We buy for a group of public universities whose laboratories build their own test rigs, and we are preparing a framework tender.
They need a ball screw linear slide, supplied without a motor, that moves a sample or an instrument along one horizontal axis.

1. Quantity is 300 a year. We aim to pay no more than 600 euros each.
2. Stroke is 127 mm. The slide carries 10 kg, level and centred, pushes with 400 N at the load face and reaches 200 mm/s.
3. Laboratories fit their own NEMA 23 motors: M5 screws on a 47.14 mm square, 38.1 mm pilot, 56.4 mm square body, 6.35 mm shaft up to 24 mm long, up to 1 kg, 1 N m and 3,000 rpm. Their couplings are 25 mm across, with 6.35 mm bores.
4. One full step of a 200-step motor must move the load by less than 0.025 mm. Free play along the travel must stay under 0.02 mm.
5. Fixed to a flat plate and fully loaded, the slide must run straight within 0.1 mm over the stroke.
6. Without the motor, it must fit in 340 x 85 x 70 mm (length, width, height) and weigh at most 2.2 kg.
7. Load plates bolt on with M4 screws. Long plates must pass over the motor.
8. It must mount on a flat frame either with screws from below or with clamps at its sides.
9. Limit switches must fit outside, on either side, anywhere along the stroke. If one fails, running into the end at full speed, or stalling there, must do no damage.
10. It works indoors, dry, at 10 to 40 °C. A stainless cover band 50 mm wide may be added later.
11. The screw must take grease from outside without dismantling. The guide, bearings and fasteners must be of catalogue sizes, so that spares can be tendered, and repairs must need only hand tools.

**Design reasoning**

**Lead, thrust and the two end collisions**

Speed and step size fix the lead. At 3,000 rpm, 200 mm/s needs at least 4 mm a turn. A 5 mm lead gives 5/200 = 0.025 mm a step, which isn't less than the limit; 4 mm gives 0.020 mm. So I take a 12 x 4 screw. At 90% efficiency, 400 N needs 400 × 0.004 / (2π × 0.9) = 0.28 N m.

The worst load is not the 400 N. A stalled 1 N m motor pushes with 2π × 0.9 / 0.004 = 1.4 kN. Coasting into an end at full speed brings in the rotor's energy, and I estimate a peak of 1.9 kN, still to be tested. Everything in the thrust path is sized for that, except that the nut's rating is still to be confirmed. The bearing pair takes 4.5 kN at rest, and the retainer's four M2.5 screws clamp it with about 4 × 0.5 / (0.2 × 0.0025) = 4,000 N.

The screw itself has margin. Its root is 10 mm and its span about 230 mm, so it buckles at π² × 210,000 × 491 / 230² = 19 kN. Its first whirling speed, near 20,000 rpm by estimate, is far above 3,000.

**One rail under the screw**

Two round shafts beside the screw are the cheap guide. At 8 mm, counted as resting freely in thin end blocks, they sag 100 × 226³ / (48 × 210,000 × 402) = 0.28 mm under the load, against 0.1 mm allowed. At 12 mm they sag 0.06 mm, but two 21 mm bushings beside a 24 mm nut, with 3 mm of housing between and outside them and 6 mm outer walls, make 90 mm of width. The limit is 85.

A wide miniature rail, 24 mm across, lies on the floor under the screw instead, fully supported. It needs one seat and one long block. Thrust at the load face acts 29.5 mm above the screw, so the block takes 400 × 0.0295 = 11.8 N m. Over 30 mm of its length that is about 390 N at each end, which is small beside this size's static rating of about 8 kN.

**The channel**

Milling this shape from a solid bar would turn 2.2 kg of aluminium into about 0.64 kg, and the lips would need undercutting. In steel, the same section would weigh 1.9 kg and break the mass limit. I extrude it in 6063-T6, 76.2 wide and 46.5 high. The die also gives the side grooves for clamps, the T-slots for M3 switch nuts, and the top grooves for magnet strips that hold the cover band. A year's need is only 68 m of profile, so the die has to be spread over several years.

The rail seat is milled 2.5 mm deep and 24.2 wide. The rail lies against the rear shoulder and the 0.2 mm of play stays in front. Six M5 threads and two 4 mm datum holes open underneath.

**Holding the screw**

A rolled C7 screw with a preloaded nut serves the price; a ground screw buys lead accuracy that nobody asked for. At the drive end, one 608 deep-groove bearing is tempting, but at a quarter of its static rating it takes about 340 N of thrust. I use two angular contact bearings, 8 x 22 x 7, face to face. The pair takes about 1.45 kN running and 4.5 kN at rest.

The lock nut clamps the inner rings against the screw's shoulder. A steel retainer clamps the outer rings against a shoulder in the 15 mm drive block. The pair stands 1.4 mm out of the block and the retainer's recess is 0.7 deep, so the retainer stays 0.7 mm off the block, or 0.2 mm with the narrowest pair, and always bears on the ring. No shim is needed.

The tail runs in a 626 bearing in the 9 mm far plate. Its outer ring floats 0.5 mm each way. A screw 40 K warmer than the base grows 229 × 12e-6 × 40 = 0.11 mm.

Reaming both end blocks to line up with the nut would need tight tolerances on three pieces. Instead each block has 3.4 mm holes over 3 mm dowels. It floats 0.2 mm each way until it is tightened with the nut run up beside it.

**Joining nut, guide and load**

The nut block, milled in 6061-T6, screws onto the nut's M20 x 1 nose behind a 21 mm pilot and bolts down to the guide block. Its body is 37.4 mm wide, so it passes the 40.6 mm opening; its wings run under the lips. The carriage sits on top with four M3 screws and two dowels.

The carriage's pads stand 62 mm above the underside. A NEMA 23 body on this axis reaches 32.5 + 28.2 = 60.7 mm, so a load plate clears it by 1.3 mm. The body's lower face stays 4.3 mm above the frame.

**The motor mount**

A one-piece bracket would be a deep block with most of its inside milled away, and it would hide the coupling. Two equal arms, one turned over, leave the coupling open above and below. The gap of 30 mm gives a 25 mm coupling 2.5 mm each side. The input shaft ends 25 mm behind the motor's face, so a 24 mm motor shaft leaves 1 mm.

**Ends of travel**

Between rubber stops there are 135 mm, so 4 mm is left beyond each end of the stroke. With 5 ms of delay and the motor's full torque, a limit trip should stop in about 2.2 mm. At the drive end, two rubber pads meet prongs on the nut block. At the far end, two bumpers on the nut block meet the plate. A hit at full speed with the motor coasting squeezes them an estimated 2.4 mm. The nut then stands 0.6 mm off the drive block, and the guide's end cap is still on its rail, 3 mm off the plate.

The unit has no cables. A magnet in each wing of the nut block works a reed or Hall switch through the wall. Switch leads run outside, and the laboratory secures them.

**Building and servicing it**

Once the base has its pins and magnet strips, the rail goes down. The nut block is screwed onto the nut, which never leaves its screw, and the group slides in over the guide block. Then come the carriage, the drive block with its bearings, the lock nut, the far plate and the arms. The arms' screws sit in their windows, and a key reaches them through the tips.

For greasing, the carriage is run to where the nipple lies behind a 6 mm hole in the back wall. A groove round the nut's nose leads grease to the feed hole however the nut has stopped. The guide has no outside port here; its rail is greased by brush through the opening.

**Check against the brief**

- Price: not costed. Quotes for 300 a year must be added up against the 600 euros before release. The extrusion, rolled screw, single rail and identical arms serve it.
- Stroke: met, 127 mm with 4 mm over at each end.
- Load, 400 N and 200 mm/s: met by calculation for shaft, bearings and guide; the nut's rating and life are to be confirmed with the screw set. Both at once need 0.28 N m, plus the drag of preload and seals, at 3,000 rpm, which many 1 N m steppers can't hold; a servo can.
- Motor and coupling fit: met, with 1 mm between shafts. The motor's 1 kg, even 50 mm beyond the arms, puts 10 × 0.1 = 1 N m on their root, where four M4 screws hold about 12,000 × 0.014 = 170 N m.
- Step: met, 0.020 mm.
- Free play: to be tested. Nut and bearing pair are preloaded for it.
- Straightness: to be tested.
- Size: met, 303.2 x 76.2 x 62 mm.
- Mass: met. My first estimate was 1.7 kg; adding up the pieces gives about 1.95 kg. Base, rail and screw weigh about 5 g per mm together, so using all 36.8 mm for the stops would make it 2.13 kg. That is only 0.07 kg under the limit, so the longer slide's mass has to be added up piece by piece.
- Load plates over the motor: met by 1.3 mm, less up to 0.2 mm for the drive block's float, so the plate must be flat and stiff. Screws in the four ear holes may enter 8.5 mm at most, or they come out below and near the base; in the two pad holes the limit is 14.5 mm.
- Mounting: met, both ways, with six M5 threads 9 mm deep and a 4 mm clamp groove along each side.
- Switches: slots met on both sides over the full length; switching through the wall is to be tested.
- End collisions: to be tested for stalling and for a coasting motor, where 1.9 kN is above the pair's running limit and below its static one. Missed for a servo that drives on at 1 N m: over 3 mm it adds 1,400 × 0.003 = 4 J to the estimated 1.9 J of the run-in, and the nut can strike the drive block. Before release, the slide must get thicker rubber stops at both ends, tested with such a drive, and a longer base, rail and screw to make room for them; 340 - 303.2 = 36.8 mm of length is free. Their section has to be worked out along with their thickness. Stops only twice as thick, counted as plain springs of 0.35 kN/mm, would push back with 1.4 + √(1.4² + 2 × 0.35 × 1.9) = 3.2 kN and squeeze by 3.2 / 0.35 = 9 mm. That is about half their length, where rubber stiffens and pads only 8 mm wide can buckle. The model doesn't have these changes yet: it still shows the thinner stops and the shorter base, rail and screw. A steady push doubles on a springy stop and the run-in adds to it, so the thrust path must also be proved for more than 2 × 1.4 = 2.8 kN, not just 1.9.
- Temperature and dry rooms: met. The screw's growth of 0.11 mm fits the 0.5 mm float, and NBR, bearing grease and greased steel suit 10 to 40 °C indoors.
- Cover band: to be tested. At the far end it has only 16 mm in which to come down from the carriage to its clamp, 4.2 mm below the ramp's end, so its bending stress has to be worked out for the chosen thickness.
- Grease: met for the screw.
- Spares and repair: met, with limits, but open for the bearing pair. The guide, bearings and fasteners are of catalogue sizes, but the rail is cut to 218 mm and a second source for the sealed, matched pair is not confirmed and must be found before release. The screw set has ends machined to order. Hand tools suffice, with a sleeve for the tail bearing, but a loosened end block must be set to the nut again.

Two limits remain by choice. The screw can be driven back, so upright use needs a braked motor. The channel and coupling are open, so the rig needs a guard; the buyer has still to confirm that the laboratories will fit one.

design.py (build123d, millimetres) builds the pieces and their assembly, and ends with product, the parts list, where each made piece names the folder of its shop programs. Its other words: bodies: what moves as one, the first standing still; joins: how the copies of a body hold; joints: a tree, each at 0 in the pose drawn; flexible: thin and springy; stops: copies that meet at the end of a range; couples: gears, screws, belts and cables; order: each copy with the way it comes from, and how far; show: about six seconds of the product at work; carries: the load of its use; yearly: how many are made in a year; spec: the ratings, loads, sizes and flows of such a product; drives: what moves each axis; tools: tool points with their payload; unit: two parts of one bought reducer or screw. Part 1 of 2:

FILE: design.py
"""Ball screw linear slide, 76.2 wide, 127 stroke, with a mount for a NEMA 23 motor.

x runs along the slide from the drive block's inner face, y across it, z up from the underside.
"""
from math import cos, dist, radians, sin, sqrt, tan

from build123d import *


FOUR_WAYS = [(1, 1), (1, -1), (-1, 1), (-1, -1)]

# Holes
M2, M2_5, M3, M4, M5 = 2, 2.5, 3, 4, 5
PITCH = {M2: 0.4, M2_5: 0.45, M3: 0.5, M4: 0.7, M5: 0.8, 8: 1, 20: 1}
CLEARANCE = {M2: 2.2, M2_5: 2.9, M3: 3.4, M4: 4.5}
COUNTERBORE = {M2: 4.2, M3: 6, M4: 8}
MOUTH = 0.3  # lead-in of holes, bores and shaft ends
POINT = 0.18  # height of a 140 degree drill point, over its diameter
DOWEL_D, DOWEL_L, DOWEL_DEPTH, REAM_STOCK = 3, 10, 5.5, 0.2  # ISO 2338 m6 pins
DOWEL_TIGHT, DOWEL_FREE = DOWEL_D - 0.02, DOWEL_D + 0.02  # each is pressed into one piece and slides into the other

# Base
BASE_L, BASE_W, OPENING, CORNER = 226, 76.2, 40.6, 1
BASE_H = 46.5
FLOOR, WALL, RIB_T, LIP_T, DIE_R = 9, 3.5, 6, 4, 0.4  # the wall is RIB_T thick behind its groove and its T-slot
SKIM = 0.5  # the underside is extruded proud and milled flat
BOSS_Y, BOSS_H = 27.5, 10  # corner ribs that take the upper end screws
RELIEF_Y, RELIEF_W, RELIEF_H = 17.5, 6, 4.5  # reliefs in the underside
CLAMP_Z, CLAMP_W, CLAMP_DEPTH, CLAMP_RIB_Z = 12, 4, 3, 16.5  # grooves for toe clamps
TEE_Z, TEE_NECK, TEE_LIP, TEE_W, TEE_DEPTH, TEE_RIB_W = 25, 3.4, 1.5, 5.9, 3.7, 10  # T-slots for DIN 562 M3 nuts of limit switches
STRIP_Y, STRIP_W, STRIP_T, STRIP_PLAY = 23.5, 3.2, 1.6, 0.3  # magnet strips that hold down the optional cover band
SEAT_Z, SEAT_PLAY = 6.5, 0.2  # seat of the rail, 2.5 deep; the rail lies against the rear shoulder, and the play is in front
END_SCREWS = [(side * 31.5, z) for side in (1, -1) for z in (5.5, 41)]
END_DOWELS = [(side * 24, 4.5) for side in (1, -1)]  # carry each end block until it is set by the nut and screwed tight
END_DOWEL_HOLE = 3.4  # lets an end block float on its dowels, so that its bearing comes into line with the nut
END_THREAD = 12.5
MOUNT_PITCH, MOUNT_Y, DATUM_D = 75, 28, 4  # mounting face: six M5, and two H7 holes for ISO 2338 pins in line with the rail
MOUNT_HOLES = [(BASE_L / 2 + k * MOUNT_PITCH, side * MOUNT_Y) for side in (1, -1) for k in (-1, 0, 1)]
DATUM_HOLES = [(BASE_L / 2 + k * MOUNT_PITCH, 0) for k in (-1, 1)]
NOZZLE_HOLE = 6  # lets a grease gun through the back wall

# Guide: a wide miniature rail on the floor, under the screw, and one long block, size MGW12H
RAIL_X, RAIL_L, RAIL_W, RAIL_BEVEL = 114, 218, 24, 0.4  # its middle; the block's end seal stays on it with the bumpers squeezed
RAIL_H, RAIL_PITCH, RAIL_HOLES, RAIL_CBORE = 8.5, 40, 6, 4.5
RACE_Z, RACE_R = 6, 1.2
GUIDE_L, GUIDE_W, GUIDE_H, GUIDE_GAP, GUIDE_SQUARE, GUIDE_THREAD = 45.6, 40, 14, 3.4, 28, 3.6
CAP_L, CAP_W, CAP_DROP = 7.4, 37, 0.3
CAP_SCREW_Y, CAP_SCREW_Z, CAP_CBORE, CAP_THREAD = 15.3, 8.5, 2.2, 5
RAIL_SCREWS = [RAIL_X + (k - (RAIL_HOLES - 1) / 2) * RAIL_PITCH for k in range(RAIL_HOLES)]
GUIDE_SCREWS = [(i * GUIDE_SQUARE / 2, j * GUIDE_SQUARE / 2) for i, j in FOUR_WAYS]
GUIDE_TOP = SEAT_Z + GUIDE_H
AXIS_Z = 32.5  # height of the screw

# End blocks and bearings
DRIVE_T, FAR_T, END_BEVEL = 15, 9, 0.6
END_LIFT, END_CBORE = 0.4, 4.4  # each block stays above the base's underside
NOTCH_W, NOTCH_DEPTH, NOTCH_R = 8, 5, 3.5  # let nuts into the T-slots through the far plate
COVER_Y, COVER_DRIVE, COVER_FAR, COVER_THREAD = 18, 10.5, 5, 6  # M3 holes for the clamps of the cover band
FIXED_ID, FIXED_OD, FIXED_W = 8, 22, 7  # 708A angular contact bearings, a matched pair face to face
FIXED_JOURNAL, FIXED_SEAT = FIXED_ID - 0.01, FIXED_OD + 0.01  # g5 and H6: both rings slide home and are clamped
SHOULDER_X, SHOULDER_BORE = -2.4, 19.4  # the pair stands against the shoulders of block and screw
PAIR_X = SHOULDER_X - 2 * FIXED_W
RECESS_D, RECESS_DEPTH = 25, 0.5  # room for the nut while the pads are squeezed
RETAINER_W, RETAINER_T, RETAINER_BORE = 26.6, 3, 15.6
RETAINER_SQUARE, RETAINER_SINK, RETAINER_THREAD = 19.4, 5.7, 5.5  # countersunk M2.5 screws
RETAINER_PILOT, RETAINER_RECESS = FIXED_OD + 0.1, 0.7  # sits on the outer ring, 0.7 off the block, so that the screws clamp even the narrowest pair (ISO 492)
RETAINER_R = (RETAINER_W - RETAINER_SQUARE) / 2
RETAINER_SCREWS = [(i * RETAINER_SQUARE / 2, j * RETAINER_SQUARE / 2) for i, j in FOUR_WAYS]
TAIL_ID, TAIL_OD, TAIL_W, TAIL_FLOAT, TAIL_WINDOW = 6, 19, 6, 0.5, 13  # 626 bearing, whose outer ring floats
TAIL_JOURNAL, TAIL_SEAT = TAIL_ID + 0.006, TAIL_OD + 0.01  # m5 and H7
KEEPER_Y = 12.8  # button heads that overlap the tail bearing's outer ring
CLIP_GROOVE_D, CLIP_GROOVE_W, CLIP_T = 5.7, 0.8, 0.7  # DIN 471 circlip for a 6 mm shaft

# Stops, of 90 Shore A rubber
PAD_W, PAD_H, PAD_T, PAD_R, PAD_Y, PAD_SUNK, PAD_PLAY = 8, 15, 10, 3, 27.5, 1.5, 0.3  # on the drive block, under the lips; meet the nut block's prongs
PAD_Z = GUIDE_TOP + PAD_H / 2
BUMPER_W, BUMPER_Y, BUMPER_T, BUMPER_SUNK = 13, 4.5, 8, 1  # on the nut block, one each side of the screw; meet the far plate
BUMPER_H, BUMPER_BEVEL, BUMPER_R = 7.5, 5, 1.5  # they land clear of the tail bearing and its screws

# Motor arms, NEMA 23 face: M5 on a 47.14 square, 38.1 pilot
ARM_L, ARM_T, ARM_H, ARM_GAP, ARM_ROOT_H, ARM_POST = 51, 12.7, 56, 30, 28, 10
WINDOW_L, WINDOW_H, WINDOW_R = 23, 45, 3.5
NEMA_SQUARE, NEMA_PILOT, NEMA_THREAD = 47.14, 38.2, 11
ARM_SCREW_Z, ARM_DOWEL_Z, ARM_THREAD = 4.5, 10.5, 7.5  # the screws sit in the windows, and a driver reaches them through the tips
ARM_Y = NEMA_SQUARE / 2

# Rolled ball screw 12 x 4, bought with its nut and with its ends machined; measured along its axis from the drive shoulder
LEAD, SCREW_D, GROOVE_START = 4, 11.8, 1.8
BALL_CIRCLE, ARCH_R, ARCH_SHIFT = 12.5, 1.3, 0.07  # gothic arch with 45 degrees of contact
ARCH_DEPTH = sqrt(ARCH_R ** 2 - ARCH_SHIFT ** 2) - ARCH_SHIFT
THREAD_L = BASE_L + TAIL_FLOAT - SHOULDER_X
LOCK_END, INPUT_END, INPUT_D, INPUT_BEVEL = 25.1, 38.6, 6.35, 0.6  # takes a 1/4 inch coupling, and leaves room for a motor shaft 24 long
TAIL_L, JOURNAL_L = 8, 13.5
LOCK_RELIEF_D, LOCK_RELIEF_W, LOCK_LEAD_IN, UNDERCUT_W, UNDERCUT = 6.6, 2, 0.5, 1, 0.2  # the M8 x 1 is 6g, so the bearings pass over it
TAIL_BEVEL = 1  # keeps the shoulder on the inner ring alone
FLAT_L, FLAT_DEPTH = 11, 0.5  # for the coupling's set screw
CENTRE_D = 2.5  # 60 degree centre holes
CENTRE_DEPTH = CENTRE_D / 2 / tan(radians(30))
LOCK_D, LOCK_L, LOCK_NOSE_D, LOCK_NOSE_L, LOCK_FLATS, LOCK_CLOCK = 15, 6.5, 11.5, 0.6, 13, 25
LOCK_SET_Z, SLUG_D, SLUG_T, SET_L, NOSE_SET_L = 2.3, 2.4, 0.5, 3, 6  # set screws and the brass pads under them

# Ball nut, measured along its axis from the free end; angles are about that axis
NUT_D, NUT_L, NUT_CLOCK = 24, 23, 128
NUT_BORE, WIPER_D, WIPER_SUNK = 12, 16, 0.4
NOSE_D, NOSE_L, PILOT_D, PILOT_L = 20, 13, 21, 3  # M20 x 1 behind a ground pilot
PILOT_PLAY = 0.02  # g6 in H7
NOSE_RELIEF_D, NOSE_RELIEF_W, NOSE_RELIEF_R, FEED_D = 18.5, 2, 0.6, 1.5  # the relief leads grease round to a hole, however the nut stands
SPANNER_D, SPANNER_DEPTH, SPANNER_Z, SPANNER_ANGLE = 3, 2.5, 12.5, 90
PORT_Z, PORT_ANGLE, PORT_THREAD, PORT_DEPTH, PORT_MOUTH = 4.3, 25, 4.3, 7, 0.5  # M3 port, plugged
INSERT_L, INSERT_W, INSERT_Z, INSERT_ANGLE, INSERT_SUNK = 14, 7, 12.5, -10, 0.4  # the insert that returns the balls
INSERT_SEAT = 8.5

# Nut block and carriage
NUT_X = 58  # where the nut's free end stands
BLOCK_X = NUT_X + NUT_L
BLOCK_W, BLOCK_H, BRACKET_L, BRACKET_H = 37.4, 24, 10, 25.5
LEDGE_W, LEDGE_DROP, LEDGE_H = 3, 2.5, 4  # bears on the guide block's reference side
WING_L, WING_Y, WING_R, PRONG_L, PRONG_Y = 13, 31, 7, 17, 23.5  # run under the lips and forward to the bumper pads
BLOCK_PILOT, BLOCK_THREAD, BLOCK_CORE, BLOCK_BORE = 5.5, 14.5, 16.5, 16
BLOCK_SET_X, SET_ACCESS_D, STEP_PLAY = 9.5, 4, 0.2
GUIDE_OFFSET, BLOCK_CBORE, BLOCK_TAP = -4.5, 7, 8  # the guide block's place under the carriage, and the screws of both
GREASE_X = PILOT_L + NOSE_RELIEF_W / 2
NIPPLE_D, NIPPLE_L, NIPPLE_TIGHT, GREASE_WAY_D = 4, 4, 0.02, 2  # in the back wing, and from there to the nose's relief
MAGNET_D, MAGNET_T, MAGNET_PLAY = 6, 3, 0.1  # one in each wing, level with the T-slots, trips the limit switches
CARRIAGE_L, CARRIAGE_W, DECK_W, DECK_T, TONGUE_H = 48.5, 75.5, 52.8, 8, 3
RAMP_L, RAMP_H, DECK_R = 3, 1.8, 1.5  # the cover band rides over these ramps
FLUTES, FLUTE_D = [(2.9, 0.25), (6.8, 0.25), (14, 0.6), (22.5, 0.25)], 6  # place and depth of the shallow lengthwise reliefs in the deck
EAR_H, EAR_R, LAND_L, LAND_H = 11.5, 3, 3.5, 0.5
BOSS_L, BOSS_R = 18.6, 2
BOSS_TOP = 17.5  # a load plate passes over the arms and a NEMA 23 motor
EAR_HOLE_X, EAR_HOLE_Y, BOSS_HOLE_Y = 15, 32, 30.2
DECK_OFFSET, DECK_SQUARE, DECK_CBORE, DECK_DOWEL_MOUTH = 4, 28, 5, 1.2
DECK_SCREWS = [(DECK_OFFSET + i * DECK_SQUARE / 2, j * DECK_SQUARE / 2) for i, j in FOUR_WAYS]
DECK_DOWELS = [(DECK_OFFSET, j * DECK_SQUARE / 2) for j in (1, -1)]
BLOCK_L = BRACKET_L + CARRIAGE_L
CARRIAGE_X, CARRIAGE_Z = BLOCK_X + BRACKET_L + CARRIAGE_L / 2, GUIDE_TOP + BLOCK_H
GUIDE_X = CARRIAGE_X + GUIDE_OFFSET

STROKE = 127
TRAVEL_BACK = BLOCK_X - PRONG_L - (PAD_T - PAD_SUNK)
TRAVEL_OUT = BASE_L - (BLOCK_X + BLOCK_L + BUMPER_T - BUMPER_SUNK)
OVERRUN = (TRAVEL_BACK + TRAVEL_OUT - STROKE) / 2

ON_FLOOR = (Align.CENTER, Align.CENTER, Align.MIN)
HANGING = (Align.CENTER, Align.CENTER, Align.MAX)


def outlined(corners):
    """A sketch through corners; a third number rounds its corner."""
    with BuildSketch() as sketch:
        Polygon(*[corner[:2] for corner in corners], align=None)
        for radius in sorted({corner[2] for corner in corners if corner[2:]}):
            fillet([v for v in sketch.vertices() if any(c[2:] == (radius,) and dist((v.X, v.Y), c[:2]) < 0.01 for c in corners)], radius)
    return sketch.sketch


def turned(profile):
    """The solid that a profile of (radius, z) gives about Z."""
    section = outlined(profile)
    with BuildPart() as part:
        with BuildSketch(Plane.XZ):
            add(section)
        revolve(axis=Axis.Z)
    return part.part


def finished_hole(d, depth, drill, drill_depth, mouth):
    """A hole into -Z, finished to d as far as depth, with its lead-in and the drill's point below."""
    return turned([(0, 0), (d / 2 + mouth, 0), (d / 2, -mouth), (d / 2, -depth), (drill / 2, -depth),
                   (drill / 2, -drill_depth), (0, -drill_depth - POINT * drill)])


def tapped_hole(d, depth, mouth=MOUTH):
    return finished_hole(d, depth, d - PITCH[d], depth + 3 * PITCH[d], mouth)


def dowel_hole(d):
    return finished_hole(d, DOWEL_DEPTH, DOWEL_D - REAM_STOCK, DOWEL_DEPTH + 1, MOUTH)


def drilled(d, depth):
    return turned([(0, 0), (d / 2, 0), (d / 2, -depth), (0, -depth - POINT * d)])


def drilled_blind(d, depth):
    """With a lead-in."""
    r = d / 2
    return turned([(0, 0), (r + MOUTH, 0), (r, -MOUTH), (r, -depth), (0, -depth - POINT * d)])


def drilled_through(d, length):
    """With a lead-in at each end."""
    r = d / 2
    return turned([(0, 0), (r + MOUTH, 0), (r, -MOUTH), (r, MOUTH - length), (r + MOUTH, -length), (0, -length)])


def counterbored(d, depth, through):
    outer, inner = COUNTERBORE[d] / 2, CLEARANCE[d] / 2
    return turned([(0, 0), (outer, 0), (outer, -depth), (inner, -depth), (inner, -through), (0, -through)])


def holes(tool, points, normal):
    """Takes the tool out of the part in hand at each point of a face that looks along normal."""
    with Locations(*[Plane(origin=point, z_dir=normal) for point in points]):
        add(tool, mode=Mode.SUBTRACT)


def radial(angle, z, r=0):
    """A plane at radius r on a turned piece, looking outward, with its y along the axis."""
    c, s = cos(radians(angle)), sin(radians(angle))
    return Plane(origin=(r * c, r * s, z), x_dir=(-s, c, 0), z_dir=(c, s, 0))


def base_section():
    """The extruded section, across the slide and up."""
    side, wall, rib, lip, groove = BASE_W / 2, BASE_W / 2 - WALL, BASE_W / 2 - RIB_T, OPENING / 2, (STRIP_W + STRIP_PLAY) / 2
    half = [(RELIEF_Y - RELIEF_W / 2, -SKIM), (RELIEF_Y - RELIEF_W / 2, RELIEF_H), (RELIEF_Y + RELIEF_W / 2, RELIEF_H), (RELIEF_Y + RELIEF_W / 2, -SKIM), (side, -SKIM),
            (side, CLAMP_Z - CLAMP_W / 2), (side - CLAMP_DEPTH, CLAMP_Z - CLAMP_W / 2), (side - CLAMP_DEPTH, CLAMP_Z + CLAMP_W / 2), (side, CLAMP_Z + CLAMP_W / 2),
            (side, TEE_Z - TEE_NECK / 2), (side - TEE_LIP, TEE_Z - TEE_NECK / 2), (side - TEE_LIP, TEE_Z - TEE_W / 2), (side - TEE_DEPTH, TEE_Z - TEE_W / 2),
            (side - TEE_DEPTH, TEE_Z + TEE_W / 2), (side - TEE_LIP, TEE_Z + TEE_W / 2), (side - TEE_LIP, TEE_Z + TEE_NECK / 2), (side, TEE_Z + TEE_NECK / 2), (side, BASE_H),
            (STRIP_Y + groove, BASE_H), (STRIP_Y + groove, BASE_H - STRIP_T), (STRIP_Y - groove, BASE_H - STRIP_T), (STRIP_Y - groove, BASE_H), (lip, BASE_H),
            (lip, BASE_H - LIP_T), (BOSS_Y, BASE_H - LIP_T), (BOSS_Y, BASE_H - BOSS_H), (wall, BASE_H - BOSS_H),
            (wall, TEE_Z + TEE_RIB_W / 2), (rib, TEE_Z + TEE_RIB_W / 2), (rib, TEE_Z - TEE_RIB_W / 2), (wall, TEE_Z - TEE_RIB_W / 2),
            (wall, CLAMP_RIB_Z), (rib, CLAMP_RIB_Z), (rib, FLOOR)]
    half = [(y, z, CORNER if y == side and z in (-SKIM, BASE_H) else DIE_R) for y, z in half]
    return outlined(half + [(-y, z, r) for y, z, r in reversed(half)])


def make_base():
    section = base_section()
    with BuildPart() as part:
        with BuildSketch(Plane.YZ):
            add(section)
        extrude(amount=BASE_L)
        split(bisect_by=Plane.XY, keep=Keep.TOP)
        with Locations((BASE_L / 2, -SEAT_PLAY / 2, SEAT_Z)):
            Box(BASE_L, RAIL_W + SEAT_PLAY, FLOOR, align=ON_FLOOR, mode=Mode.SUBTRACT)
        with Locations(*[(x, 0, SEAT_Z) for x in RAIL_SCREWS]):
            Hole(M4 / 2)
        holes(tapped_hole(M5, FLOOR + 1), [(x, y, 0) for x, y in MOUNT_HOLES], (0, 0, -1))
        holes(finished_hole(DATUM_D, FLOOR, DATUM_D - REAM_STOCK, FLOOR + 1, MOUTH), [(x, y, 0) for x, y in DATUM_HOLES], (0, 0, -1))
        for x, way in ((0, -1), (BASE_L, 1)):
            holes(tapped_hole(M4, END_THREAD), [(x, y, z) for y, z in END_SCREWS], (way, 0, 0))
            holes(dowel_hole(DOWEL_TIGHT), [(x, y, z) for y, z in END_DOWELS], (way, 0, 0))
        holes(drilled(NOZZLE_HOLE, RIB_T + 1), [(BLOCK_X + GREASE_X, BASE_W / 2, AXIS_Z)], (0, 1, 0))
    return part.part


def end_blank(thickness):
    """A plate with the base's outline, from x = 0 to its bevelled outer face at x = thickness."""
    with BuildPart() as part:
        with BuildSketch(Plane.YZ) as outline:
            with Locations((0, (BASE_H + END_LIFT) / 2)):
                Rectangle(BASE_W, BASE_H - END_LIFT)
            chamfer(outline.vertices(), CORNER)
        extrude(amount=thickness)
        chamfer(part.faces().sort_by(Axis.X, reverse=thickness > 0)[0].edges(), END_BEVEL)
    return part.part


def make_drive_block():
    bore, shoulder, recess = FIXED_SEAT / 2, SHOULDER_BORE / 2, RECESS_D / 2
    with BuildPart() as part:
        add(end_blank(-DRIVE_T))
        holes(turned([(0, 0), (recess, 0), (recess, -RECESS_DEPTH), (shoulder, -RECESS_DEPTH), (shoulder, SHOULDER_X), (bore, SHOULDER_X),
                      (bore, MOUTH - DRIVE_T), (bore + MOUTH, -DRIVE_T), (0, -DRIVE_T)]), [(0, 0, AXIS_Z)], (1, 0, 0))
        holes(tapped_hole(M2_5, RETAINER_THREAD), [(-DRIVE_T, y, AXIS_Z + z) for y, z in RETAINER_SCREWS], (-1, 0, 0))
        holes(counterbored(M4, END_CBORE, DRIVE_T), [(-DRIVE_T, y, z) for y, z in END_SCREWS], (-1, 0, 0))
        holes(drilled_through(END_DOWEL_HOLE, DRIVE_T), [(-DRIVE_T, y, z) for y, z in END_DOWELS], (-1, 0, 0))
        holes(tapped_hole(M4, ARM_THREAD), [(-DRIVE_T, i * ARM_Y, AXIS_Z + j * ARM_SCREW_Z) for i, j in FOUR_WAYS], (-1, 0, 0))
        holes(dowel_hole(DOWEL_TIGHT), [(-DRIVE_T, i * ARM_Y, AXIS_Z + j * ARM_DOWEL_Z) for i, j in FOUR_WAYS], (-1, 0, 0))
        holes(tapped_hole(M3, COVER_THREAD), [(-COVER_DRIVE, i * COVER_Y, BASE_H) for i in (1, -1)], (0, 0, 1))
        with BuildSketch(Plane.YZ):
            with Locations((PAD_Y, PAD_Z), (-PAD_Y, PAD_Z)):
                RectangleRounded(PAD_W + PAD_PLAY, PAD_H + PAD_PLAY, PAD_R + PAD_PLAY / 2)
        extrude(amount=-PAD_SUNK, mode=Mode.SUBTRACT)
    return part.part


def make_bearing_retainer():
    """z runs outward from the side that faces the drive block."""
    with BuildPart() as part:
        with BuildSketch():
            RectangleRounded(RETAINER_W, RETAINER_W, RETAINER_R)
            Circle(RETAINER_BORE / 2, mode=Mode.SUBTRACT)
        extrude(amount=RETAINER_T)
        Cylinder(RETAINER_PILOT / 2, RETAINER_RECESS, align=ON_FLOOR, mode=Mode.SUBTRACT)
        with Locations(*[(x, y, RETAINER_T) for x, y in RETAINER_SCREWS]):
            CounterSinkHole(CLEARANCE[M2_5] / 2, RETAINER_SINK / 2, counter_sink_angle=90)
    return part.part


def make_far_plate():
    bore, depth, window = TAIL_SEAT / 2, TAIL_W + 2 * TAIL_FLOAT, TAIL_WINDOW / 2
    with BuildPart() as part:
        add(end_blank(FAR_T))
        holes(turned([(0, 0), (bore + MOUTH, 0), (bore, -MOUTH), (bore, -depth), (window, -depth), (window, -FAR_T), (0, -FAR_T)]), [(0, 0, AXIS_Z)], (-1, 0, 0))
        with Locations(*[Plane((0, y, z), z_dir=(-1, 0, 0)) for y, z in END_SCREWS]):
            Hole(CLEARANCE[M4] / 2)
        holes(drilled_blind(END_DOWEL_HOLE, DOWEL_DEPTH), [(0, y, z) for y, z in END_DOWELS], (-1, 0, 0))
        with Locations(*[Plane((0, i * KEEPER_Y, AXIS_Z), z_dir=(-1, 0, 0)) for i in (1, -1)]):
            Hole(M4 / 2)
        holes(tapped_hole(M3, COVER_THREAD), [(COVER_FAR, i * COVER_Y, BASE_H) for i in (1, -1)], (0, 0, 1))
        with BuildSketch(Plane.YZ):
            with Locations((BASE_W / 2, TEE_Z), (-BASE_W / 2, TEE_Z)):
                RectangleRounded(2 * NOTCH_DEPTH, NOTCH_W, NOTCH_R)
        extrude(amount=FAR_T, mode=Mode.SUBTRACT)
    return part.part


def arm_outline():
    """Corners (x, z) of an arm, from the middle of its root."""
    half = [(0, ARM_ROOT_H / 2), (-ARM_POST, ARM_H / 2), (-ARM_L, ARM_H / 2)]
    return half + [(x, -z) for x, z in reversed(half)]


def make_motor_arm():
    """The origin lies on the screw's axis; the second arm is the first, turned over about that axis."""
    with BuildPart() as part:
        with BuildSketch(Plane.XZ.offset(-ARM_GAP / 2)):
            Polygon(*arm_outline(), align=None)
            with Locations((-ARM_POST - WINDOW_L / 2, 0)):
                RectangleRounded(WINDOW_L, WINDOW_H, WINDOW_R, mode=Mode.SUBTRACT)
        extrude(amount=ARM_T, dir=(0, 1, 0))
        with BuildSketch(Plane.YZ):
            Circle(NEMA_PILOT / 2)
        extrude(amount=-ARM_L, mode=Mode.SUBTRACT)
        holes(tapped_hole(M5, NEMA_THREAD), [(-ARM_L, ARM_Y, j * NEMA_SQUARE / 2) for j in (1, -1)], (-1, 0, 0))
        with Locations(*[Plane((0, ARM_Y, j * ARM_SCREW_Z), z_dir=(1, 0, 0)) for j in (1, -1)]):
            Hole(CLEARANCE[M4] / 2)
        holes(dowel_hole(DOWEL_FREE), [(0, ARM_Y, j * ARM_DOWEL_Z) for j in (1, -1)], (1, 0, 0))
    return part.part


def block_outline(back):
    """Corners (x, y) of the nut block with its wings and prongs, from above; its side toward +y lies at back."""
    side = BLOCK_W / 2
    return [(0, -PRONG_Y), (-PRONG_L, -PRONG_Y), (-PRONG_L, -WING_Y), (WING_L, -WING_Y), (WING_L, -side, WING_R), (BLOCK_L, -side),
            (BLOCK_L, back), (WING_L, back, WING_R), (WING_L, WING_Y), (-PRONG_L, WING_Y), (-PRONG_L, PRONG_Y), (0, PRONG_Y)]


def bumper_outline(play=0, low=0):
    """Corners (across, up, radius) of a carriage bumper, or of its recess, which runs down to low."""
    inner, outer, top, r = BUMPER_Y - play, BUMPER_Y + BUMPER_W + play, BUMPER_H + play, BUMPER_R + play
    return [(inner, low, r), (outer, low, r), (outer, top, r), (inner + BUMPER_BEVEL + play / 2, top, r), (inner, top - BUMPER_BEVEL - play / 2, r)]


def make_nut_block():
    """The origin lies on the underside, at the face that the nut seats on."""
    side, ledge, axis = BLOCK_W / 2, GUIDE_W / 2, AXIS_Z - GUIDE_TOP
    guide, deck, pilot, core = GUIDE_X - BLOCK_X, CARRIAGE_X - BLOCK_X, PILOT_D / 2, (NOSE_D - PITCH[NOSE_D]) / 2
    layers = [(outlined(block_outline(ledge + LEDGE_W)), -LEDGE_DROP, LEDGE_H), (outlined(block_outline(side)), LEDGE_H, PAD_H)]
    recess = outlined(bumper_outline(PAD_PLAY / 2, -LEDGE_DROP))
    with BuildPart() as part:
        Box(BLOCK_L, BLOCK_W, BRACKET_H, align=(Align.MIN, Align.CENTER, Align.MIN))
        for outline, low, high in layers:
            with BuildSketch(Plane.XY.offset(low)):
                add(outline)
            extrude(amount=high - low, dir=(0, 0, 1))
        with Locations((-PRONG_L, ledge, 0)):
            Box(PRONG_L + BLOCK_L, 2 * WING_Y, LEDGE_DROP, align=(Align.MIN, Align.MAX, Align.MAX), mode=Mode.SUBTRACT)
        with Locations((BRACKET_L - STEP_PLAY, 0, BLOCK_H)):
            Box(BLOCK_L, BLOCK_W, BRACKET_H, align=(Align.MIN, Align.CENTER, Align.MIN), mode=Mode.SUBTRACT)
        holes(turned([(0, 0), (pilot + MOUTH, 0), (pilot, -MOUTH), (pilot, -BLOCK_PILOT), (NOSE_D / 2, -BLOCK_PILOT), (NOSE_D / 2, -BLOCK_THREAD), (core, -BLOCK_THREAD),
                      (core, -BLOCK_CORE), (BLOCK_BORE / 2, -BLOCK_CORE), (BLOCK_BORE / 2, -BLOCK_L), (0, -BLOCK_L)]), [(0, 0, axis)], (-1, 0, 0))
        with BuildSketch(Plane.YZ.offset(BLOCK_L)):
            add(recess)
            mirror(about=Plane.YZ)
        extrude(amount=BUMPER_SUNK, dir=(-1, 0, 0), mode=Mode.SUBTRACT)
        holes(counterbored(M3, BLOCK_CBORE, BLOCK_H), [(guide + x, y, BLOCK_H) for x, y in GUIDE_SCREWS], (0, 0, 1))
        holes(tapped_hole(M3, BLOCK_TAP), [(deck + x, y, BLOCK_H) for x, y in DECK_SCREWS], (0, 0, 1))
        holes(dowel_hole(DOWEL_TIGHT), [(deck + x, y, BLOCK_H) for x, y in DECK_DOWELS], (0, 0, 1))
        holes(drilled(SET_ACCESS_D, WING_Y - side), [(BLOCK_SET_X, -WING_Y, axis)], (0, -1, 0))
        holes(tapped_hole(M3, side - core + 1), [(BLOCK_SET_X, -side, axis)], (0, -1, 0))
        holes(finished_hole(NIPPLE_D - NIPPLE_TIGHT, NIPPLE_L + 0.5, NIPPLE_D - REAM_STOCK, NIPPLE_L + 1, MOUTH / 2), [(GREASE_X, WING_Y, axis)], (0, 1, 0))
        holes(drilled(GREASE_WAY_D, WING_Y - core), [(GREASE_X, WING_Y, axis)], (0, 1, 0))
        for way in (1, -1):
            holes(drilled(MAGNET_D + MAGNET_PLAY, MAGNET_T), [(GREASE_X, way * WING_Y, TEE_Z - GUIDE_TOP)], (0, way, 0))
    return part.part


def deck_trough():
    """The way between the ears, over the deck and down its ramps."""
    crest, end, low = CARRIAGE_L / 2 - RAMP_L, CARRIAGE_L / 2 + RAMP_L, DECK_T - 2 * RAMP_H
    with BuildPart() as part:
        with BuildSketch(Plane.XZ):
            Polygon((-end, low), (-crest, DECK_T), (crest, DECK_T), (end, low), (end, BOSS_TOP + 1), (-end, BOSS_TOP + 1), align=None)
        extrude(amount=DECK_W / 2, both=True)
        fillet([edge for edge in part.edges() if edge.center().Z < DECK_T + 0.1 and abs(edge.center().Y) > DECK_W / 4], DECK_R)
    return part.part


def make_carriage():
    """The origin lies in the middle of the tongue's underside."""
    ear_w, ear_y, trough = (CARRIAGE_W - DECK_W) / 2, (CARRIAGE_W + DECK_W) / 4, deck_trough()
    with BuildPart() as part:
        with BuildSketch(Plane.XY.offset(TONGUE_H)):
            RectangleRounded(CARRIAGE_L, CARRIAGE_W, EAR_R)
        extrude(amount=EAR_H + LAND_H - TONGUE_H)
        Box(CARRIAGE_L, BLOCK_W, TONGUE_H, align=ON_FLOOR)
        with Locations((0, 0, EAR_H)):
            Box(CARRIAGE_L - 2 * LAND_L, CARRIAGE_W, LAND_H, align=ON_FLOOR, mode=Mode.SUBTRACT)
        with BuildSketch(Plane.XY.offset(EAR_H)):
            with Locations((0, ear_y), (0, -ear_y)):
                RectangleRounded(BOSS_L, ear_w, BOSS_R)
        extrude(amount=BOSS_TOP - EAR_H)
        add(trough, mode=Mode.SUBTRACT)
        with BuildSketch(Plane.YZ):
            with Locations(*[(side * y, DECK_T - depth + FLUTE_D / 2) for y, depth in FLUTES for side in (1, -1)]):
                Circle(FLUTE_D / 2)
            with Locations((0, DECK_T)):
                Rectangle(DECK_W, 2, mode=Mode.INTERSECT)
        extrude(amount=CARRIAGE_L / 2, both=True, mode=Mode.SUBTRACT)
        holes(counterbored(M3, DECK_CBORE, DECK_T), [(x, y, DECK_T) for x, y in DECK_SCREWS], (0, 0, 1))
        with Locations(*[(x, y, DECK_T) for x, y in DECK_DOWELS]):
            CounterSinkHole(DOWEL_FREE / 2, DOWEL_FREE / 2 + DECK_DOWEL_MOUTH, counter_sink_angle=90)
        holes(tapped_hole(M4, BOSS_TOP), [(0, j * BOSS_HOLE_Y, BOSS_TOP) for j in (1, -1)], (0, 0, 1))
        holes(tapped_hole(M4, EAR_H), [(i * EAR_HOLE_X, j * EAR_HOLE_Y, EAR_H) for i, j in FOUR_WAYS], (0, 0, 1))
    return part.part


def make_carriage_bumper():
    """The origin lies under the screw, level with the nut block's underside."""
    outline = outlined(bumper_outline())
    with BuildPart() as part:
        with BuildSketch():
            add(outline)
        extrude(amount=BUMPER_T, dir=(0, 0, 1))
    return part.part


def make_bumper_pad():
    with BuildPart() as part:
        with BuildSketch():
            RectangleRounded(PAD_H, PAD_W, PAD_R)
        extrude(amount=PAD_T)
    return part.part


def make_thread_pad():
    with BuildPart() as part:
        Cylinder(SLUG_D / 2, SLUG_T, align=ON_FLOOR)
    return part.part


def make_lock_nut():
    """M8 x 1; its nose bears on the inner ring alone."""
    body, nose, bore, face = LOCK_D / 2, LOCK_NOSE_D / 2, FIXED_ID / 2, LOCK_L - LOCK_NOSE_L
    with BuildPart() as part:
        add(turned([(bore, 0), (body, 0), (body, face - MOUTH), (body - MOUTH, face), (nose, face), (nose, LOCK_L), (bore + MOUTH, LOCK_L), (bore, LOCK_L - MOUTH)]))
        with Locations(radial(90, LOCK_L / 2, LOCK_FLATS / 2), radial(-90, LOCK_L / 2, LOCK_FLATS / 2)):
            Box(LOCK_D, LOCK_L, LOCK_D, align=ON_FLOOR, mode=Mode.SUBTRACT)
        with Locations(radial(0, LOCK_SET_Z)):
            Cylinder(M3 / 2, body, align=ON_FLOOR, mode=Mode.SUBTRACT)
    return part.part


# Bought parts, drawn by their outsides
RUNNING_PLAY, INNER_SHARE, OUTER_WALL, SEAL_SUNK = 0.04, 0.32, 1.4, 0.3
RAIL_SCREW_L, END_SCREW_L, ARM_SCREW_L, KEEPER_L, CAP_SCREW_L = 10, 20, 16, 8, 8
GUIDE_SCREW_L, CARRIAGE_SCREW_L, RETAINER_SCREW_L = 20, 10, 8
BUTTON_H, SUNK_HEAD_D = 2.2, 5.6


def ring(outer, bore, thickness):
    with BuildPart() as part:
        with BuildSketch():
            Circle(outer / 2)
            Circle(bore / 2, mode=Mode.SUBTRACT)
        extrude(amount=thickness)
    return part.part


def groove_turn():
    """One turn of the screw's ball track, from z = 0 on +X."""
    r, mid = BALL_CIRCLE / 2, ARCH_DEPTH / 2
    width = sqrt(ARCH_R ** 2 - (mid + ARCH_SHIFT) ** 2) - ARCH_SHIFT
    with BuildPart() as part:
        with BuildLine() as path:
            Helix(LEAD, LEAD, r)
        with BuildSketch(Plane.XZ) as section:
            with BuildLine():
                for side in (1, -1):
                    ThreePointArc((r, side * ARCH_DEPTH), (r - mid, side * width), (r - ARCH_DEPTH, 0))
                Line((r, ARCH_DEPTH), (r, -ARCH_DEPTH))
            make_face()
        sweep(section.sketch, path.line, is_frenet=True)
    return part.part


def screw_profile():
    """(radius, z) from the input end to the tail."""
    shaft, lock, relief, journal = INPUT_D / 2, FIXED_ID / 2, LOCK_RELIEF_D / 2, FIXED_JOURNAL / 2
    land, tail, clip, groove, end = SCREW_D / 2, TAIL_JOURNAL / 2, CLIP_GROOVE_D / 2, THREAD_L + TAIL_W, THREAD_L + TAIL_L
    return [(shaft - INPUT_BEVEL, -INPUT_END), (shaft, INPUT_BEVEL - INPUT_END), (shaft, -LOCK_END), (lock - LOCK_LEAD_IN, -LOCK_END), (lock, LOCK_LEAD_IN - LOCK_END),
            (lock, -JOURNAL_L - LOCK_RELIEF_W), (relief, -JOURNAL_L - LOCK_RELIEF_W), (relief, -JOURNAL_L), (journal - LOCK_LEAD_IN, -JOURNAL_L), (journal, LOCK_LEAD_IN - JOURNAL_L),
            (journal, -UNDERCUT_W), (journal - UNDERCUT, -UNDERCUT_W), (journal - UNDERCUT, 0), (land - MOUTH, 0), (land, MOUTH),
            (land, THREAD_L - TAIL_BEVEL), (land - TAIL_BEVEL, THREAD_L), (tail - UNDERCUT, THREAD_L), (tail - UNDERCUT, THREAD_L + UNDERCUT_W), (tail, THREAD_L + UNDERCUT_W),
            (tail, groove), (clip, groove), (clip, groove + CLIP_GROOVE_W), (tail, groove + CLIP_GROOVE_W), (tail, end - MOUTH), (tail - MOUTH, end)]


def make_ball_screw():
    centre, end = CENTRE_D / 2, THREAD_L + TAIL_L
    turn = groove_turn()
    with BuildPart() as part:
        add(turned([(0, CENTRE_DEPTH - INPUT_END), (centre, -INPUT_END), *screw_profile(), (centre, end), (0, end - CENTRE_DEPTH)]))
        with Locations(*[(0, 0, GROOVE_START + k * LEAD) for k in range(-2, int(THREAD_L / LEAD) + 1)]):
            add(turn, mode=Mode.SUBTRACT)
        with Locations(radial(0, FLAT_L / 2 - INPUT_END, INPUT_D / 2)):
            Box(INPUT_D, FLAT_L, FLAT_DEPTH, align=HANGING, mode=Mode.SUBTRACT)
    return part.part


def nut_profile():
    """(radius, z) along the outside, from the free end to the end of the nose."""
    body, pilot, nose, relief = NUT_D / 2, (PILOT_D - PILOT_PLAY) / 2, NOSE_D / 2, NOSE_RELIEF_D / 2
    groove, end = NUT_L + PILOT_L, NUT_L + NOSE_L
    return [(body - MOUTH, 0), (body, MOUTH), (body, NUT_L), (pilot, NUT_L), (pilot, groove - MOUTH), (pilot - MOUTH, groove), (relief, groove, NOSE_RELIEF_R),
            (relief, groove + NOSE_RELIEF_W, NOSE_RELIEF_R), (nose, groove + NOSE_RELIEF_W), (nose, end - (nose - relief)), (relief, end)]


def make_ball_nut():
    """Comes on its screw, with its balls and with a wiper of the thread's form in each end."""
    bore, wiper, end = NUT_BORE / 2, WIPER_D / 2, NUT_L + NOSE_L
    with BuildPart() as part:
        add(turned([*nut_profile(), (wiper, end), (wiper, end - WIPER_SUNK), (bore, end - WIPER_SUNK), (bore, WIPER_SUNK), (wiper, WIPER_SUNK), (wiper, 0)]))
        with BuildSketch(radial(INSERT_ANGLE, INSERT_Z, INSERT_SEAT)):
            SlotOverall(INSERT_L, INSERT_W, rotation=90)
        extrude(amount=NUT_D / 2, mode=Mode.SUBTRACT)
        with Locations(radial(SPANNER_ANGLE, SPANNER_Z, NUT_D / 2)):
            add(drilled(SPANNER_D, SPANNER_DEPTH), mode=Mode.SUBTRACT)
        with Locations(radial(PORT_ANGLE, PORT_Z, NUT_D / 2)):
            add(finished_hole(M3, PORT_THREAD, M3 - PITCH[M3], PORT_DEPTH, PORT_MOUTH), mode=Mode.SUBTRACT)
        with Locations(radial(PORT_ANGLE, NUT_L + GREASE_X)):
            Cylinder(FEED_D / 2, NUT_D / 2, align=ON_FLOOR, mode=Mode.SUBTRACT)
    return part.part


def make_return_insert():
    """In the nut's coordinates."""
    with BuildPart() as part:
        with BuildSketch(radial(INSERT_ANGLE, INSERT_Z, INSERT_SEAT)):
            SlotOverall(INSERT_L, INSERT_W, rotation=90)
        extrude(amount=NUT_D / 2)
        Cylinder(NUT_D / 2 - INSERT_SUNK, NUT_L, align=ON_FLOOR, mode=Mode.INTERSECT)
    return part.part


def make_grease_nipple():
    """A cup for a pointed nozzle, over a sprung ball."""
    r = NIPPLE_D / 2
    return turned([(0, 0), (r - MOUTH, 0), (r, MOUTH), (r, NIPPLE_L), (r - MOUTH, NIPPLE_L), (r / 3, NIPPLE_L - r / 2), (0, NIPPLE_L - r / 2)])


def make_switch_magnet():
    with BuildPart() as part:
        Cylinder(MAGNET_D / 2, MAGNET_T, align=ON_FLOOR)
        chamfer(part.edges().filter_by(GeomType.CIRCLE), 0.2)
    return part.part


def rail_section(play):
    with BuildSketch() as section:
        Rectangle(RAIL_W + 2 * play, RAIL_H + play, align=(Align.CENTER, Align.MIN))
        with Locations(*[(side * (RAIL_W / 2 + RACE_R / 3), RACE_Z) for side in (1, -1)]):
            Circle(RACE_R - play, mode=Mode.SUBTRACT)
    return section.sketch


def make_guide_rail():
    section = rail_section(0)
    with BuildPart() as part:
        with BuildSketch(Plane.YZ):
            add(section)
        extrude(amount=RAIL_L / 2, both=True)
        chamfer(part.edges().filter_by(Axis.X).group_by(Axis.Z)[0] + part.edges().filter_by(Axis.Y).group_by(Axis.Z)[-1], RAIL_BEVEL)
        holes(counterbored(M4, RAIL_CBORE, RAIL_H), [(x - RAIL_X, 0, RAIL_H) for x in RAIL_SCREWS], (0, 0, 1))
    return part.part


def guide_slice(length, width, top):
    room = rail_section(RUNNING_PLAY)
    with BuildPart() as part:
        with BuildSketch(Plane.YZ) as section:
            with Locations((0, GUIDE_GAP)):
                Rectangle(width, top - GUIDE_GAP, align=(Align.CENTER, Align.MIN))
            chamfer(section.vertices(), MOUTH)
            add(room, mode=Mode.SUBTRACT)
        extrude(amount=length / 2, both=True)
    return part.part


def make_guide_block():
    with BuildPart() as part:
        add(guide_slice(GUIDE_L, GUIDE_W, GUIDE_H))
        with Locations(*[(x, y, GUIDE_H) for x, y in GUIDE_SCREWS]):
            Hole(M3 / 2, GUIDE_THREAD)
        with Locations(*[Plane((i * GUIDE_L / 2, j * CAP_SCREW_Y, CAP_SCREW_Z), z_dir=(i, 0, 0)) for i, j in FOUR_WAYS]):
            Hole(M2 / 2, CAP_THREAD)
    return part.part


def make_guide_end_cap():
    """Turns the balls round, and carries the end seal."""
    with BuildPart() as part:
        add(guide_slice(CAP_L, CAP_W, GUIDE_H - CAP_DROP))
        holes(counterbored(M2, CAP_CBORE, CAP_L), [(CAP_L / 2, j * CAP_SCREW_Y, CAP_SCREW_Z) for j in (1, -1)], (1, 0, 0))
    return part.part


def make_magnet_strip():
    with BuildPart() as part:
        with BuildSketch(Plane.YZ) as section:
            Rectangle(STRIP_W, STRIP_T, align=(Align.CENTER, Align.MIN))
            fillet(section.vertices().group_by(Axis.Y)[0], DIE_R)
        extrude(amount=BASE_L)
    return part.part


def inner_ring(bore, outer, width):
    return ring(bore + INNER_SHARE * (outer - bore), bore, width)


def outer_ring(bore, outer, width):
    """With its two seals."""
    lip, seal, rim = (bore + INNER_SHARE * (outer - bore)) / 2 + RUNNING_PLAY, outer / 2 - OUTER_WALL, outer / 2
    return turned([(lip, SEAL_SUNK), (seal, SEAL_SUNK), (seal, 0), (rim, 0), (rim, width), (seal, width), (seal, width - SEAL_SUNK), (lip, width - SEAL_SUNK)])


def make_fixed_inner():
    return inner_ring(FIXED_ID, FIXED_OD, FIXED_W)


def make_fixed_outer():
    return outer_ring(FIXED_ID, FIXED_OD, FIXED_W)


def make_tail_inner():
    return inner_ring(TAIL_ID, TAIL_OD, TAIL_W)


def make_tail_outer():
    return outer_ring(TAIL_ID, TAIL_OD, TAIL_W)


def make_circlip():
    with BuildPart() as part:
        with BuildSketch():
            with Locations((-0.2, 0)):
                Circle(4)
            with Locations((3.9, 1.4), (3.9, -1.4)):
                Circle(1.15)
                Circle(0.55, mode=Mode.SUBTRACT)
            Circle(CLIP_GROOVE_D / 2, mode=Mode.SUBTRACT)
            Rectangle(6, 0.8, align=(Align.MIN, Align.CENTER), mode=Mode.SUBTRACT)
        extrude(amount=CLIP_T)
    return part.part


def make_dowel():
    r = DOWEL_D / 2
    return turned([(0, 0), (r - MOUTH, 0), (r, MOUTH), (r, DOWEL_L - MOUTH), (r - MOUTH, DOWEL_L), (0, DOWEL_L)])


def socket_screw(d, length, head, key, key_depth):
    """A shank toward -Z under a head's profile, with a hexagon socket in the top."""
    tip, top = 0.12 * d, head[-1][1]
    with BuildPart() as part:
        add(turned([(0, -length), (d / 2 - tip, -length), (d / 2, tip - length), (d / 2, 0), *head]))
        with BuildSketch(Plane.XY.offset(top)):
            RegularPolygon(key / 2, 6, major_radius=False)
        extrude(amount=-key_depth, mode=Mode.SUBTRACT)
    return part.part


def make_cap_screw(d, length):
    r, key = {M2: (1.9, 1.5), M3: (2.75, 2.5), M4: (3.5, 3)}[d]
    return socket_screw(d, length, [(r, 0), (r, 0.9 * d), (0.9 * r, d), (0, d)], key, 0.55 * d)


def make_button_screw(length):
    with BuildPart() as part:
        add(socket_screw(M4, length, [(3.8, 0), (3.8, BUTTON_H), (0, BUTTON_H)], 2.5, 1.3))
        with BuildSketch(Plane.XZ):
            with BuildLine():
                RadiusArc((3.8, 0.33), (1.55, BUTTON_H), -4.2)
                Polyline((1.55, BUTTON_H), (4, 2.4), (4, 0.33), (3.8, 0.33))
            make_face()
        revolve(axis=Axis.Z, mode=Mode.SUBTRACT)
    return part.part


def make_countersunk_screw(length):
    r, head, tip = M2_5 / 2, SUNK_HEAD_D / 2, 0.1 * M2_5
    with BuildPart() as part:
        add(turned([(0, -length), (r - tip, -length), (r, tip - length), (r, r - head), (head, 0), (0, 0)]))
        with BuildSketch():
            RegularPolygon(0.75, 6, major_radius=False)
        extrude(amount=-1.1, mode=Mode.SUBTRACT)
    return part.part


def make_set_screw(length):
    return socket_screw(M3, length, [(0, 0)], 1.5, 1.17)


def along_x(x, y=0, z=AXIS_Z, way=1):
    """Lays a piece's z along the slide."""
    return Pos(x, y, z) * Rot(0, 90 * way, 0)

NUT_PLACE = along_x(NUT_X) * Rot(0, 0, NUT_CLOCK)
LOCK_PLACE = along_x(PAIR_X - LOCK_L) * Rot(0, 0, LOCK_CLOCK)
RETAINER_PLACE = along_x(PAIR_X + RETAINER_RECESS, way=-1)
TAIL_X = BASE_L + TAIL_FLOAT

if __name__ == "__main__":
    arm, dowel, slug, pad, bumper = make_motor_arm(), make_dowel(), make_thread_pad(), make_bumper_pad(), make_carriage_bumper()
    strip, cap, inner, outer, magnet = make_magnet_strip(), make_guide_end_cap(), make_fixed_inner(), make_fixed_outer(), make_switch_magnet()
    rail_screw, end_screw, arm_screw = (make_cap_screw(M4, length) for length in (RAIL_SCREW_L, END_SCREW_L, ARM_SCREW_L))
    guide_screw, carriage_screw, cap_screw = make_cap_screw(M3, GUIDE_SCREW_L), make_cap_screw(M3, CARRIAGE_SCREW_L), make_cap_screw(M2, CAP_SCREW_L)
    plate_screw, keeper_screw, set_screw = make_button_screw(END_SCREW_L), make_button_screw(KEEPER_L), make_set_screw(SET_L)
    retainer_screw = make_countersunk_screw(RETAINER_SCREW_L)
    fixed_places = [along_x(SHOULDER_X, way=-1), along_x(PAIR_X)]
    nose_place = Pos(BLOCK_X + BLOCK_SET_X, 0, AXIS_Z) * Rot(90, 0, 0)
    bumper_middle = Pos(BLOCK_X + BLOCK_L - BUMPER_SUNK + BUMPER_T / 2, 0, GUIDE_TOP)
    assembly = Compound(children=[
        Location() * make_base(),  # Base-1
        *[Pos(0, j * STRIP_Y, BASE_H - STRIP_T) * strip for j in (1, -1)],  # Magnet strip
        Pos(RAIL_X, 0, SEAT_Z) * make_guide_rail(),  # Guide rail-1
        *[Pos(x, 0, SEAT_Z + RAIL_H - RAIL_CBORE) * rail_screw for x in RAIL_SCREWS],  # Rail screw
        Location() * make_drive_block(),  # Drive block-1
        *[along_x(END_CBORE - DRIVE_T, y, z, -1) * end_screw for y, z in END_SCREWS],  # Drive block screw
        *[Pos(-DRIVE_T, 0, AXIS_Z) * Rot(turn, 0, 0) * arm for turn in (0, 180)],  # Motor arm
        *[along_x(-DRIVE_T - ARM_POST, i * ARM_Y, AXIS_Z + j * ARM_SCREW_Z, -1) * arm_screw for i, j in FOUR_WAYS],  # Arm screw
        *[along_x(-DRIVE_T - DOWEL_L / 2, i * ARM_Y, AXIS_Z + j * ARM_DOWEL_Z) * dowel for i, j in FOUR_WAYS],  # Dowel
        *[place * outer for place in fixed_places],  # Fixed bearing outer ring
        *[place * inner for place in fixed_places],  # Fixed bearing inner ring
        RETAINER_PLACE * make_bearing_retainer(),  # Bearing retainer-1
        *[RETAINER_PLACE * Pos(x, y, RETAINER_T - (RETAINER_SINK - SUNK_HEAD_D) / 2) * retainer_screw for x, y in RETAINER_SCREWS],  # Retainer screw
        *[along_x(-PAD_SUNK, j * PAD_Y, PAD_Z) * pad for j in (1, -1)],  # Bumper pad
        Pos(BASE_L, 0, 0) * make_far_plate(),  # Far plate-1
        *[along_x(BASE_L + FAR_T, y, z) * plate_screw for y, z in END_SCREWS],  # Far plate screw
        along_x(TAIL_X) * make_tail_outer(),  # Tail bearing outer ring-1
        along_x(TAIL_X) * make_tail_inner(),  # Tail bearing inner ring-1
        *[along_x(BASE_L, j * KEEPER_Y, way=-1) * keeper_screw for j in (1, -1)],  # Keeper screw
        along_x(TAIL_X + TAIL_W) * make_circlip(),  # Circlip-1
        along_x(SHOULDER_X) * make_ball_screw(),  # Ball screw-1
        LOCK_PLACE * make_lock_nut(),  # Lock nut-1
        LOCK_PLACE * radial(0, LOCK_SET_Z, FIXED_ID / 2).location * slug,  # Thread pad-1
        LOCK_PLACE * radial(0, LOCK_SET_Z, FIXED_ID / 2 + SLUG_T + SET_L).location * set_screw,  # Set screw-1
        NUT_PLACE * make_ball_nut(),  # Ball nut-1
        NUT_PLACE * make_return_insert(),  # Return insert-1
        NUT_PLACE * radial(PORT_ANGLE, PORT_Z, NUT_D / 2 - PORT_MOUTH).location * set_screw,  # Grease plug-1
        Pos(BLOCK_X, 0, GUIDE_TOP) * make_nut_block(),  # Nut block-1
        nose_place * Pos(0, 0, NOSE_D / 2) * slug,  # Thread pad-2
        nose_place * Pos(0, 0, NOSE_D / 2 + SLUG_T + NOSE_SET_L) * make_set_screw(NOSE_SET_L),  # Nose set screw-1
        Pos(BLOCK_X + GREASE_X, WING_Y - NIPPLE_L, AXIS_Z) * Rot(-90, 0, 0) * make_grease_nipple(),  # Grease nipple-1
        *[Pos(BLOCK_X + GREASE_X, j * WING_Y, TEE_Z) * Rot(90 * j, 0, 0) * magnet for j in (1, -1)],  # Switch magnet
        *[bumper_middle * Rot(90, 90 * j, 0) * Pos(0, 0, -BUMPER_T / 2) * bumper for j in (1, -1)],  # Carriage bumper
        Pos(GUIDE_X, 0, SEAT_Z) * make_guide_block(),  # Guide block-1
        *[Pos(GUIDE_X, 0, SEAT_Z) * Rot(0, 0, turn) * Pos((GUIDE_L + CAP_L) / 2, 0, 0) * cap for turn in (180, 0)],  # Guide end cap
        *[along_x(GUIDE_X + i * (GUIDE_L / 2 + CAP_L - CAP_CBORE), j * CAP_SCREW_Y, SEAT_Z + CAP_SCREW_Z, i) * cap_screw for i, j in FOUR_WAYS],  # End cap screw
        *[Pos(GUIDE_X + x, y, CARRIAGE_Z - BLOCK_CBORE) * guide_screw for x, y in GUIDE_SCREWS],  # Guide screw
        *[Pos(CARRIAGE_X + x, y, CARRIAGE_Z - DOWEL_DEPTH + MOUTH) * dowel for x, y in DECK_DOWELS],  # Dowel
        Pos(CARRIAGE_X, 0, CARRIAGE_Z) * make_carriage(),  # Carriage-1
        *[Pos(CARRIAGE_X + x, y, CARRIAGE_Z + DECK_T - DECK_CBORE) * carriage_screw for x, y in DECK_SCREWS],  # Carriage screw
        *[along_x(x - DOWEL_L / 2, y, z) * dowel for x in (0, BASE_L) for y, z in END_DOWELS],  # Dowel
    ])


def copies(name, last, first=1):
    return [f"{name}-{k}" for k in range(first, last + 1)]


def made(folder, material, finish, **more):
    return {"folder": folder, "material": material, "finish": finish, **more}


def thread(d, start, end, male=False):
    return {"male": male, "d": d, "pitch": PITCH[d], "from": start, "to": end}


def outward(place):
    """The way that a place's z points."""
    return [round(v, 4) for v in place.z_axis.direction]


def step(put, way, travel):
    return {"put": put, "from": way, "travel": travel}


UP, BACK, OUT, NEAR, REAR = [0, 0, 1], [-1, 0, 0], [1, 0, 0], [0, -1, 0], [0, 1, 0]
ON_AXIS = [0, 0, AXIS_Z]
ALLOY, ANODISED = "aluminium 6061-T6", "aluminium"
GUIDE = f"linear guide MGW12H, rail {RAIL_L} long with one preloaded block"
BALL_SCREW = f"rolled ball screw set, 12 mm with a lead of {LEAD}, class C7, with machined ends and a preloaded nut with threaded nose"
FIXED_BEARING = "angular contact ball bearing 708A-2RS, 8 x 22 x 7, of a DF pair matched for light preload"
DEGREES = 360 / LEAD  # of the screw, for each millimetre of travel

# The axis is sold bare and open: motor, coupling, limit switches, their cables and the guard are the user's.
# A turn moves the carriage 4 mm: 200 mm/s at 3000 rpm, and 400 N of thrust for 0.28 N m. It can be driven back, so upright use needs a brake.
# Thrust runs from the nut through the screw to its shoulder or lock nut, and through the bearing pair into the retainer or the drive block's shoulder.
# The pair is ground to its preload, which comes when retainer and lock nut close the rings. It bears 1.45 kN in running and about 4.5 at rest.
# The limit switches are set at the ends of the stroke. From full speed with 10 kg, a trip stops in 2.2 of the 4 mm that are left, with 5 ms of delay.
# A motor of 1 N m stalls at 1.4 kN, and presses pads or bumpers in about 2. Coasting in at full speed (1.85 J) presses them 2.4, with 1.9 kN.
# The nut then stands 0.6 off the drive block; at the far end the guide's cap stands 3 off the plate, and is still on its rail.
# Lock nut and nose engage only 5 and 7 of their fine threads, as such parts do; at stall these are sheared to 55 and 14 MPa.
# Screws go in with medium thread locker, M2.5 to 0.5 N m, M3 to 1.3 and M4 to 2.5; so do the set screws and the grease plug.
# The lock nut is tightened to 5 N m and the nose to 10, and each is locked by a set screw on a brass pad.
# Each end block is screwed tight with the nut run up to it, the drive block first: this sets the screw parallel to the rail.
# The nut is greased from the back, with the carriage run to where its nipple lies behind the hole in the wall.
product = {
    "name": "Ball screw linear slide",
    "yearly": 300,
    "pieces": {
        "Base": made("base", "aluminium 6063-T6", ANODISED),
        "Drive block": made("drive_block", ALLOY, ANODISED),
        "Far plate": made("far_plate", ALLOY, ANODISED),
        "Motor arm": made("motor_arm", ALLOY, ANODISED),
        "Carriage": made("carriage", ALLOY, ANODISED),
        "Nut block": made("nut_block", ALLOY, ANODISED, threads=[thread(NOSE_D, [BLOCK_PILOT, 0, AXIS_Z - GUIDE_TOP], [BLOCK_THREAD, 0, AXIS_Z - GUIDE_TOP])]),
        "Bearing retainer": made("bearing_retainer", "alloy steel 42CrMo4", "zinc steel"),
        "Lock nut": made("lock_nut", "steel C45", "blackened steel", threads=[thread(FIXED_ID, [0, 0, 0], [0, 0, LOCK_L])]),
        "Thread pad": made("thread_pad", "brass C360", "brass"),
        "Carriage bumper": made("carriage_bumper", "rubber NBR", "black rubber"),
        "Bumper pad": made("bumper_pad", "rubber NBR", "black rubber"),
        "Ball screw": {"bought": BALL_SCREW, "material": "hardened steel", "finish": "steel", "grams": 188,
                       "threads": [thread(FIXED_ID, [0, 0, -LOCK_END], [0, 0, -JOURNAL_L - LOCK_RELIEF_W], True)]},
        "Ball nut": {"bought": BALL_SCREW, "material": "hardened steel", "finish": "steel", "grams": 72,
                     "threads": [thread(NOSE_D, [0, 0, NUT_L + PILOT_L + NOSE_RELIEF_W], [0, 0, NUT_L + NOSE_L], True),
                                 thread(M3, *[list(radial(PORT_ANGLE, PORT_Z, r).origin) for r in (NUT_D / 2, NUT_D / 2 - PORT_THREAD)])]},
        "Return insert": {"bought": BALL_SCREW, "material": "sintered steel", "finish": "#6c6e70 steel", "grams": 2},
        "Guide rail": {"bought": GUIDE, "material": "hardened steel", "finish": "#6c6e70 steel", "grams": round(1.49 * RAIL_L)},
        "Guide block": {"bought": GUIDE, "material": "hardened steel", "finish": "steel", "grams": 97,
                        "threads": [thread(M3, [x, y, GUIDE_H], [x, y, GUIDE_H - GUIDE_THREAD]) for x, y in GUIDE_SCREWS]
                        + [thread(M2, [i * GUIDE_L / 2, j * CAP_SCREW_Y, CAP_SCREW_Z], [i * (GUIDE_L / 2 - CAP_THREAD), j * CAP_SCREW_Y, CAP_SCREW_Z]) for i, j in FOUR_WAYS]},
        "Guide end cap": {"bought": GUIDE, "material": "acetal (POM)", "finish": "black plastic", "grams": 3},
        "Magnet strip": {"bought": "self-adhesive flexible magnet strip 3.2 x 1.6", "material": "ferrite", "finish": "#505052 plastic", "grams": 4},
        "Fixed bearing outer ring": {"bought": FIXED_BEARING, "material": "bearing steel 100Cr6", "finish": "steel", "grams": 9},
        "Fixed bearing inner ring": {"bought": FIXED_BEARING, "material": "bearing steel 100Cr6", "finish": "steel", "grams": 3},
        "Tail bearing outer ring": {"bought": "BEARING 626", "finish": "blackened steel"},
        "Tail bearing inner ring": {"bought": "BEARING 626"},
        "Circlip": {"bought": "circlip DIN 471 6 x 0.7", "material": "spring steel", "finish": "blackened steel", "grams": 0.1, "flexible": True},
        "Grease nipple": {"bought": f"drive-in flush grease nipple {NIPPLE_D} x {NIPPLE_L}", "material": "brass", "finish": "brass", "grams": 0.3},
        "Switch magnet": {"bought": f"MAGNET {MAGNET_D}x{MAGNET_T}"},
        "Dowel": {"bought": f"ISO2338 {DOWEL_D}x{DOWEL_L}"},
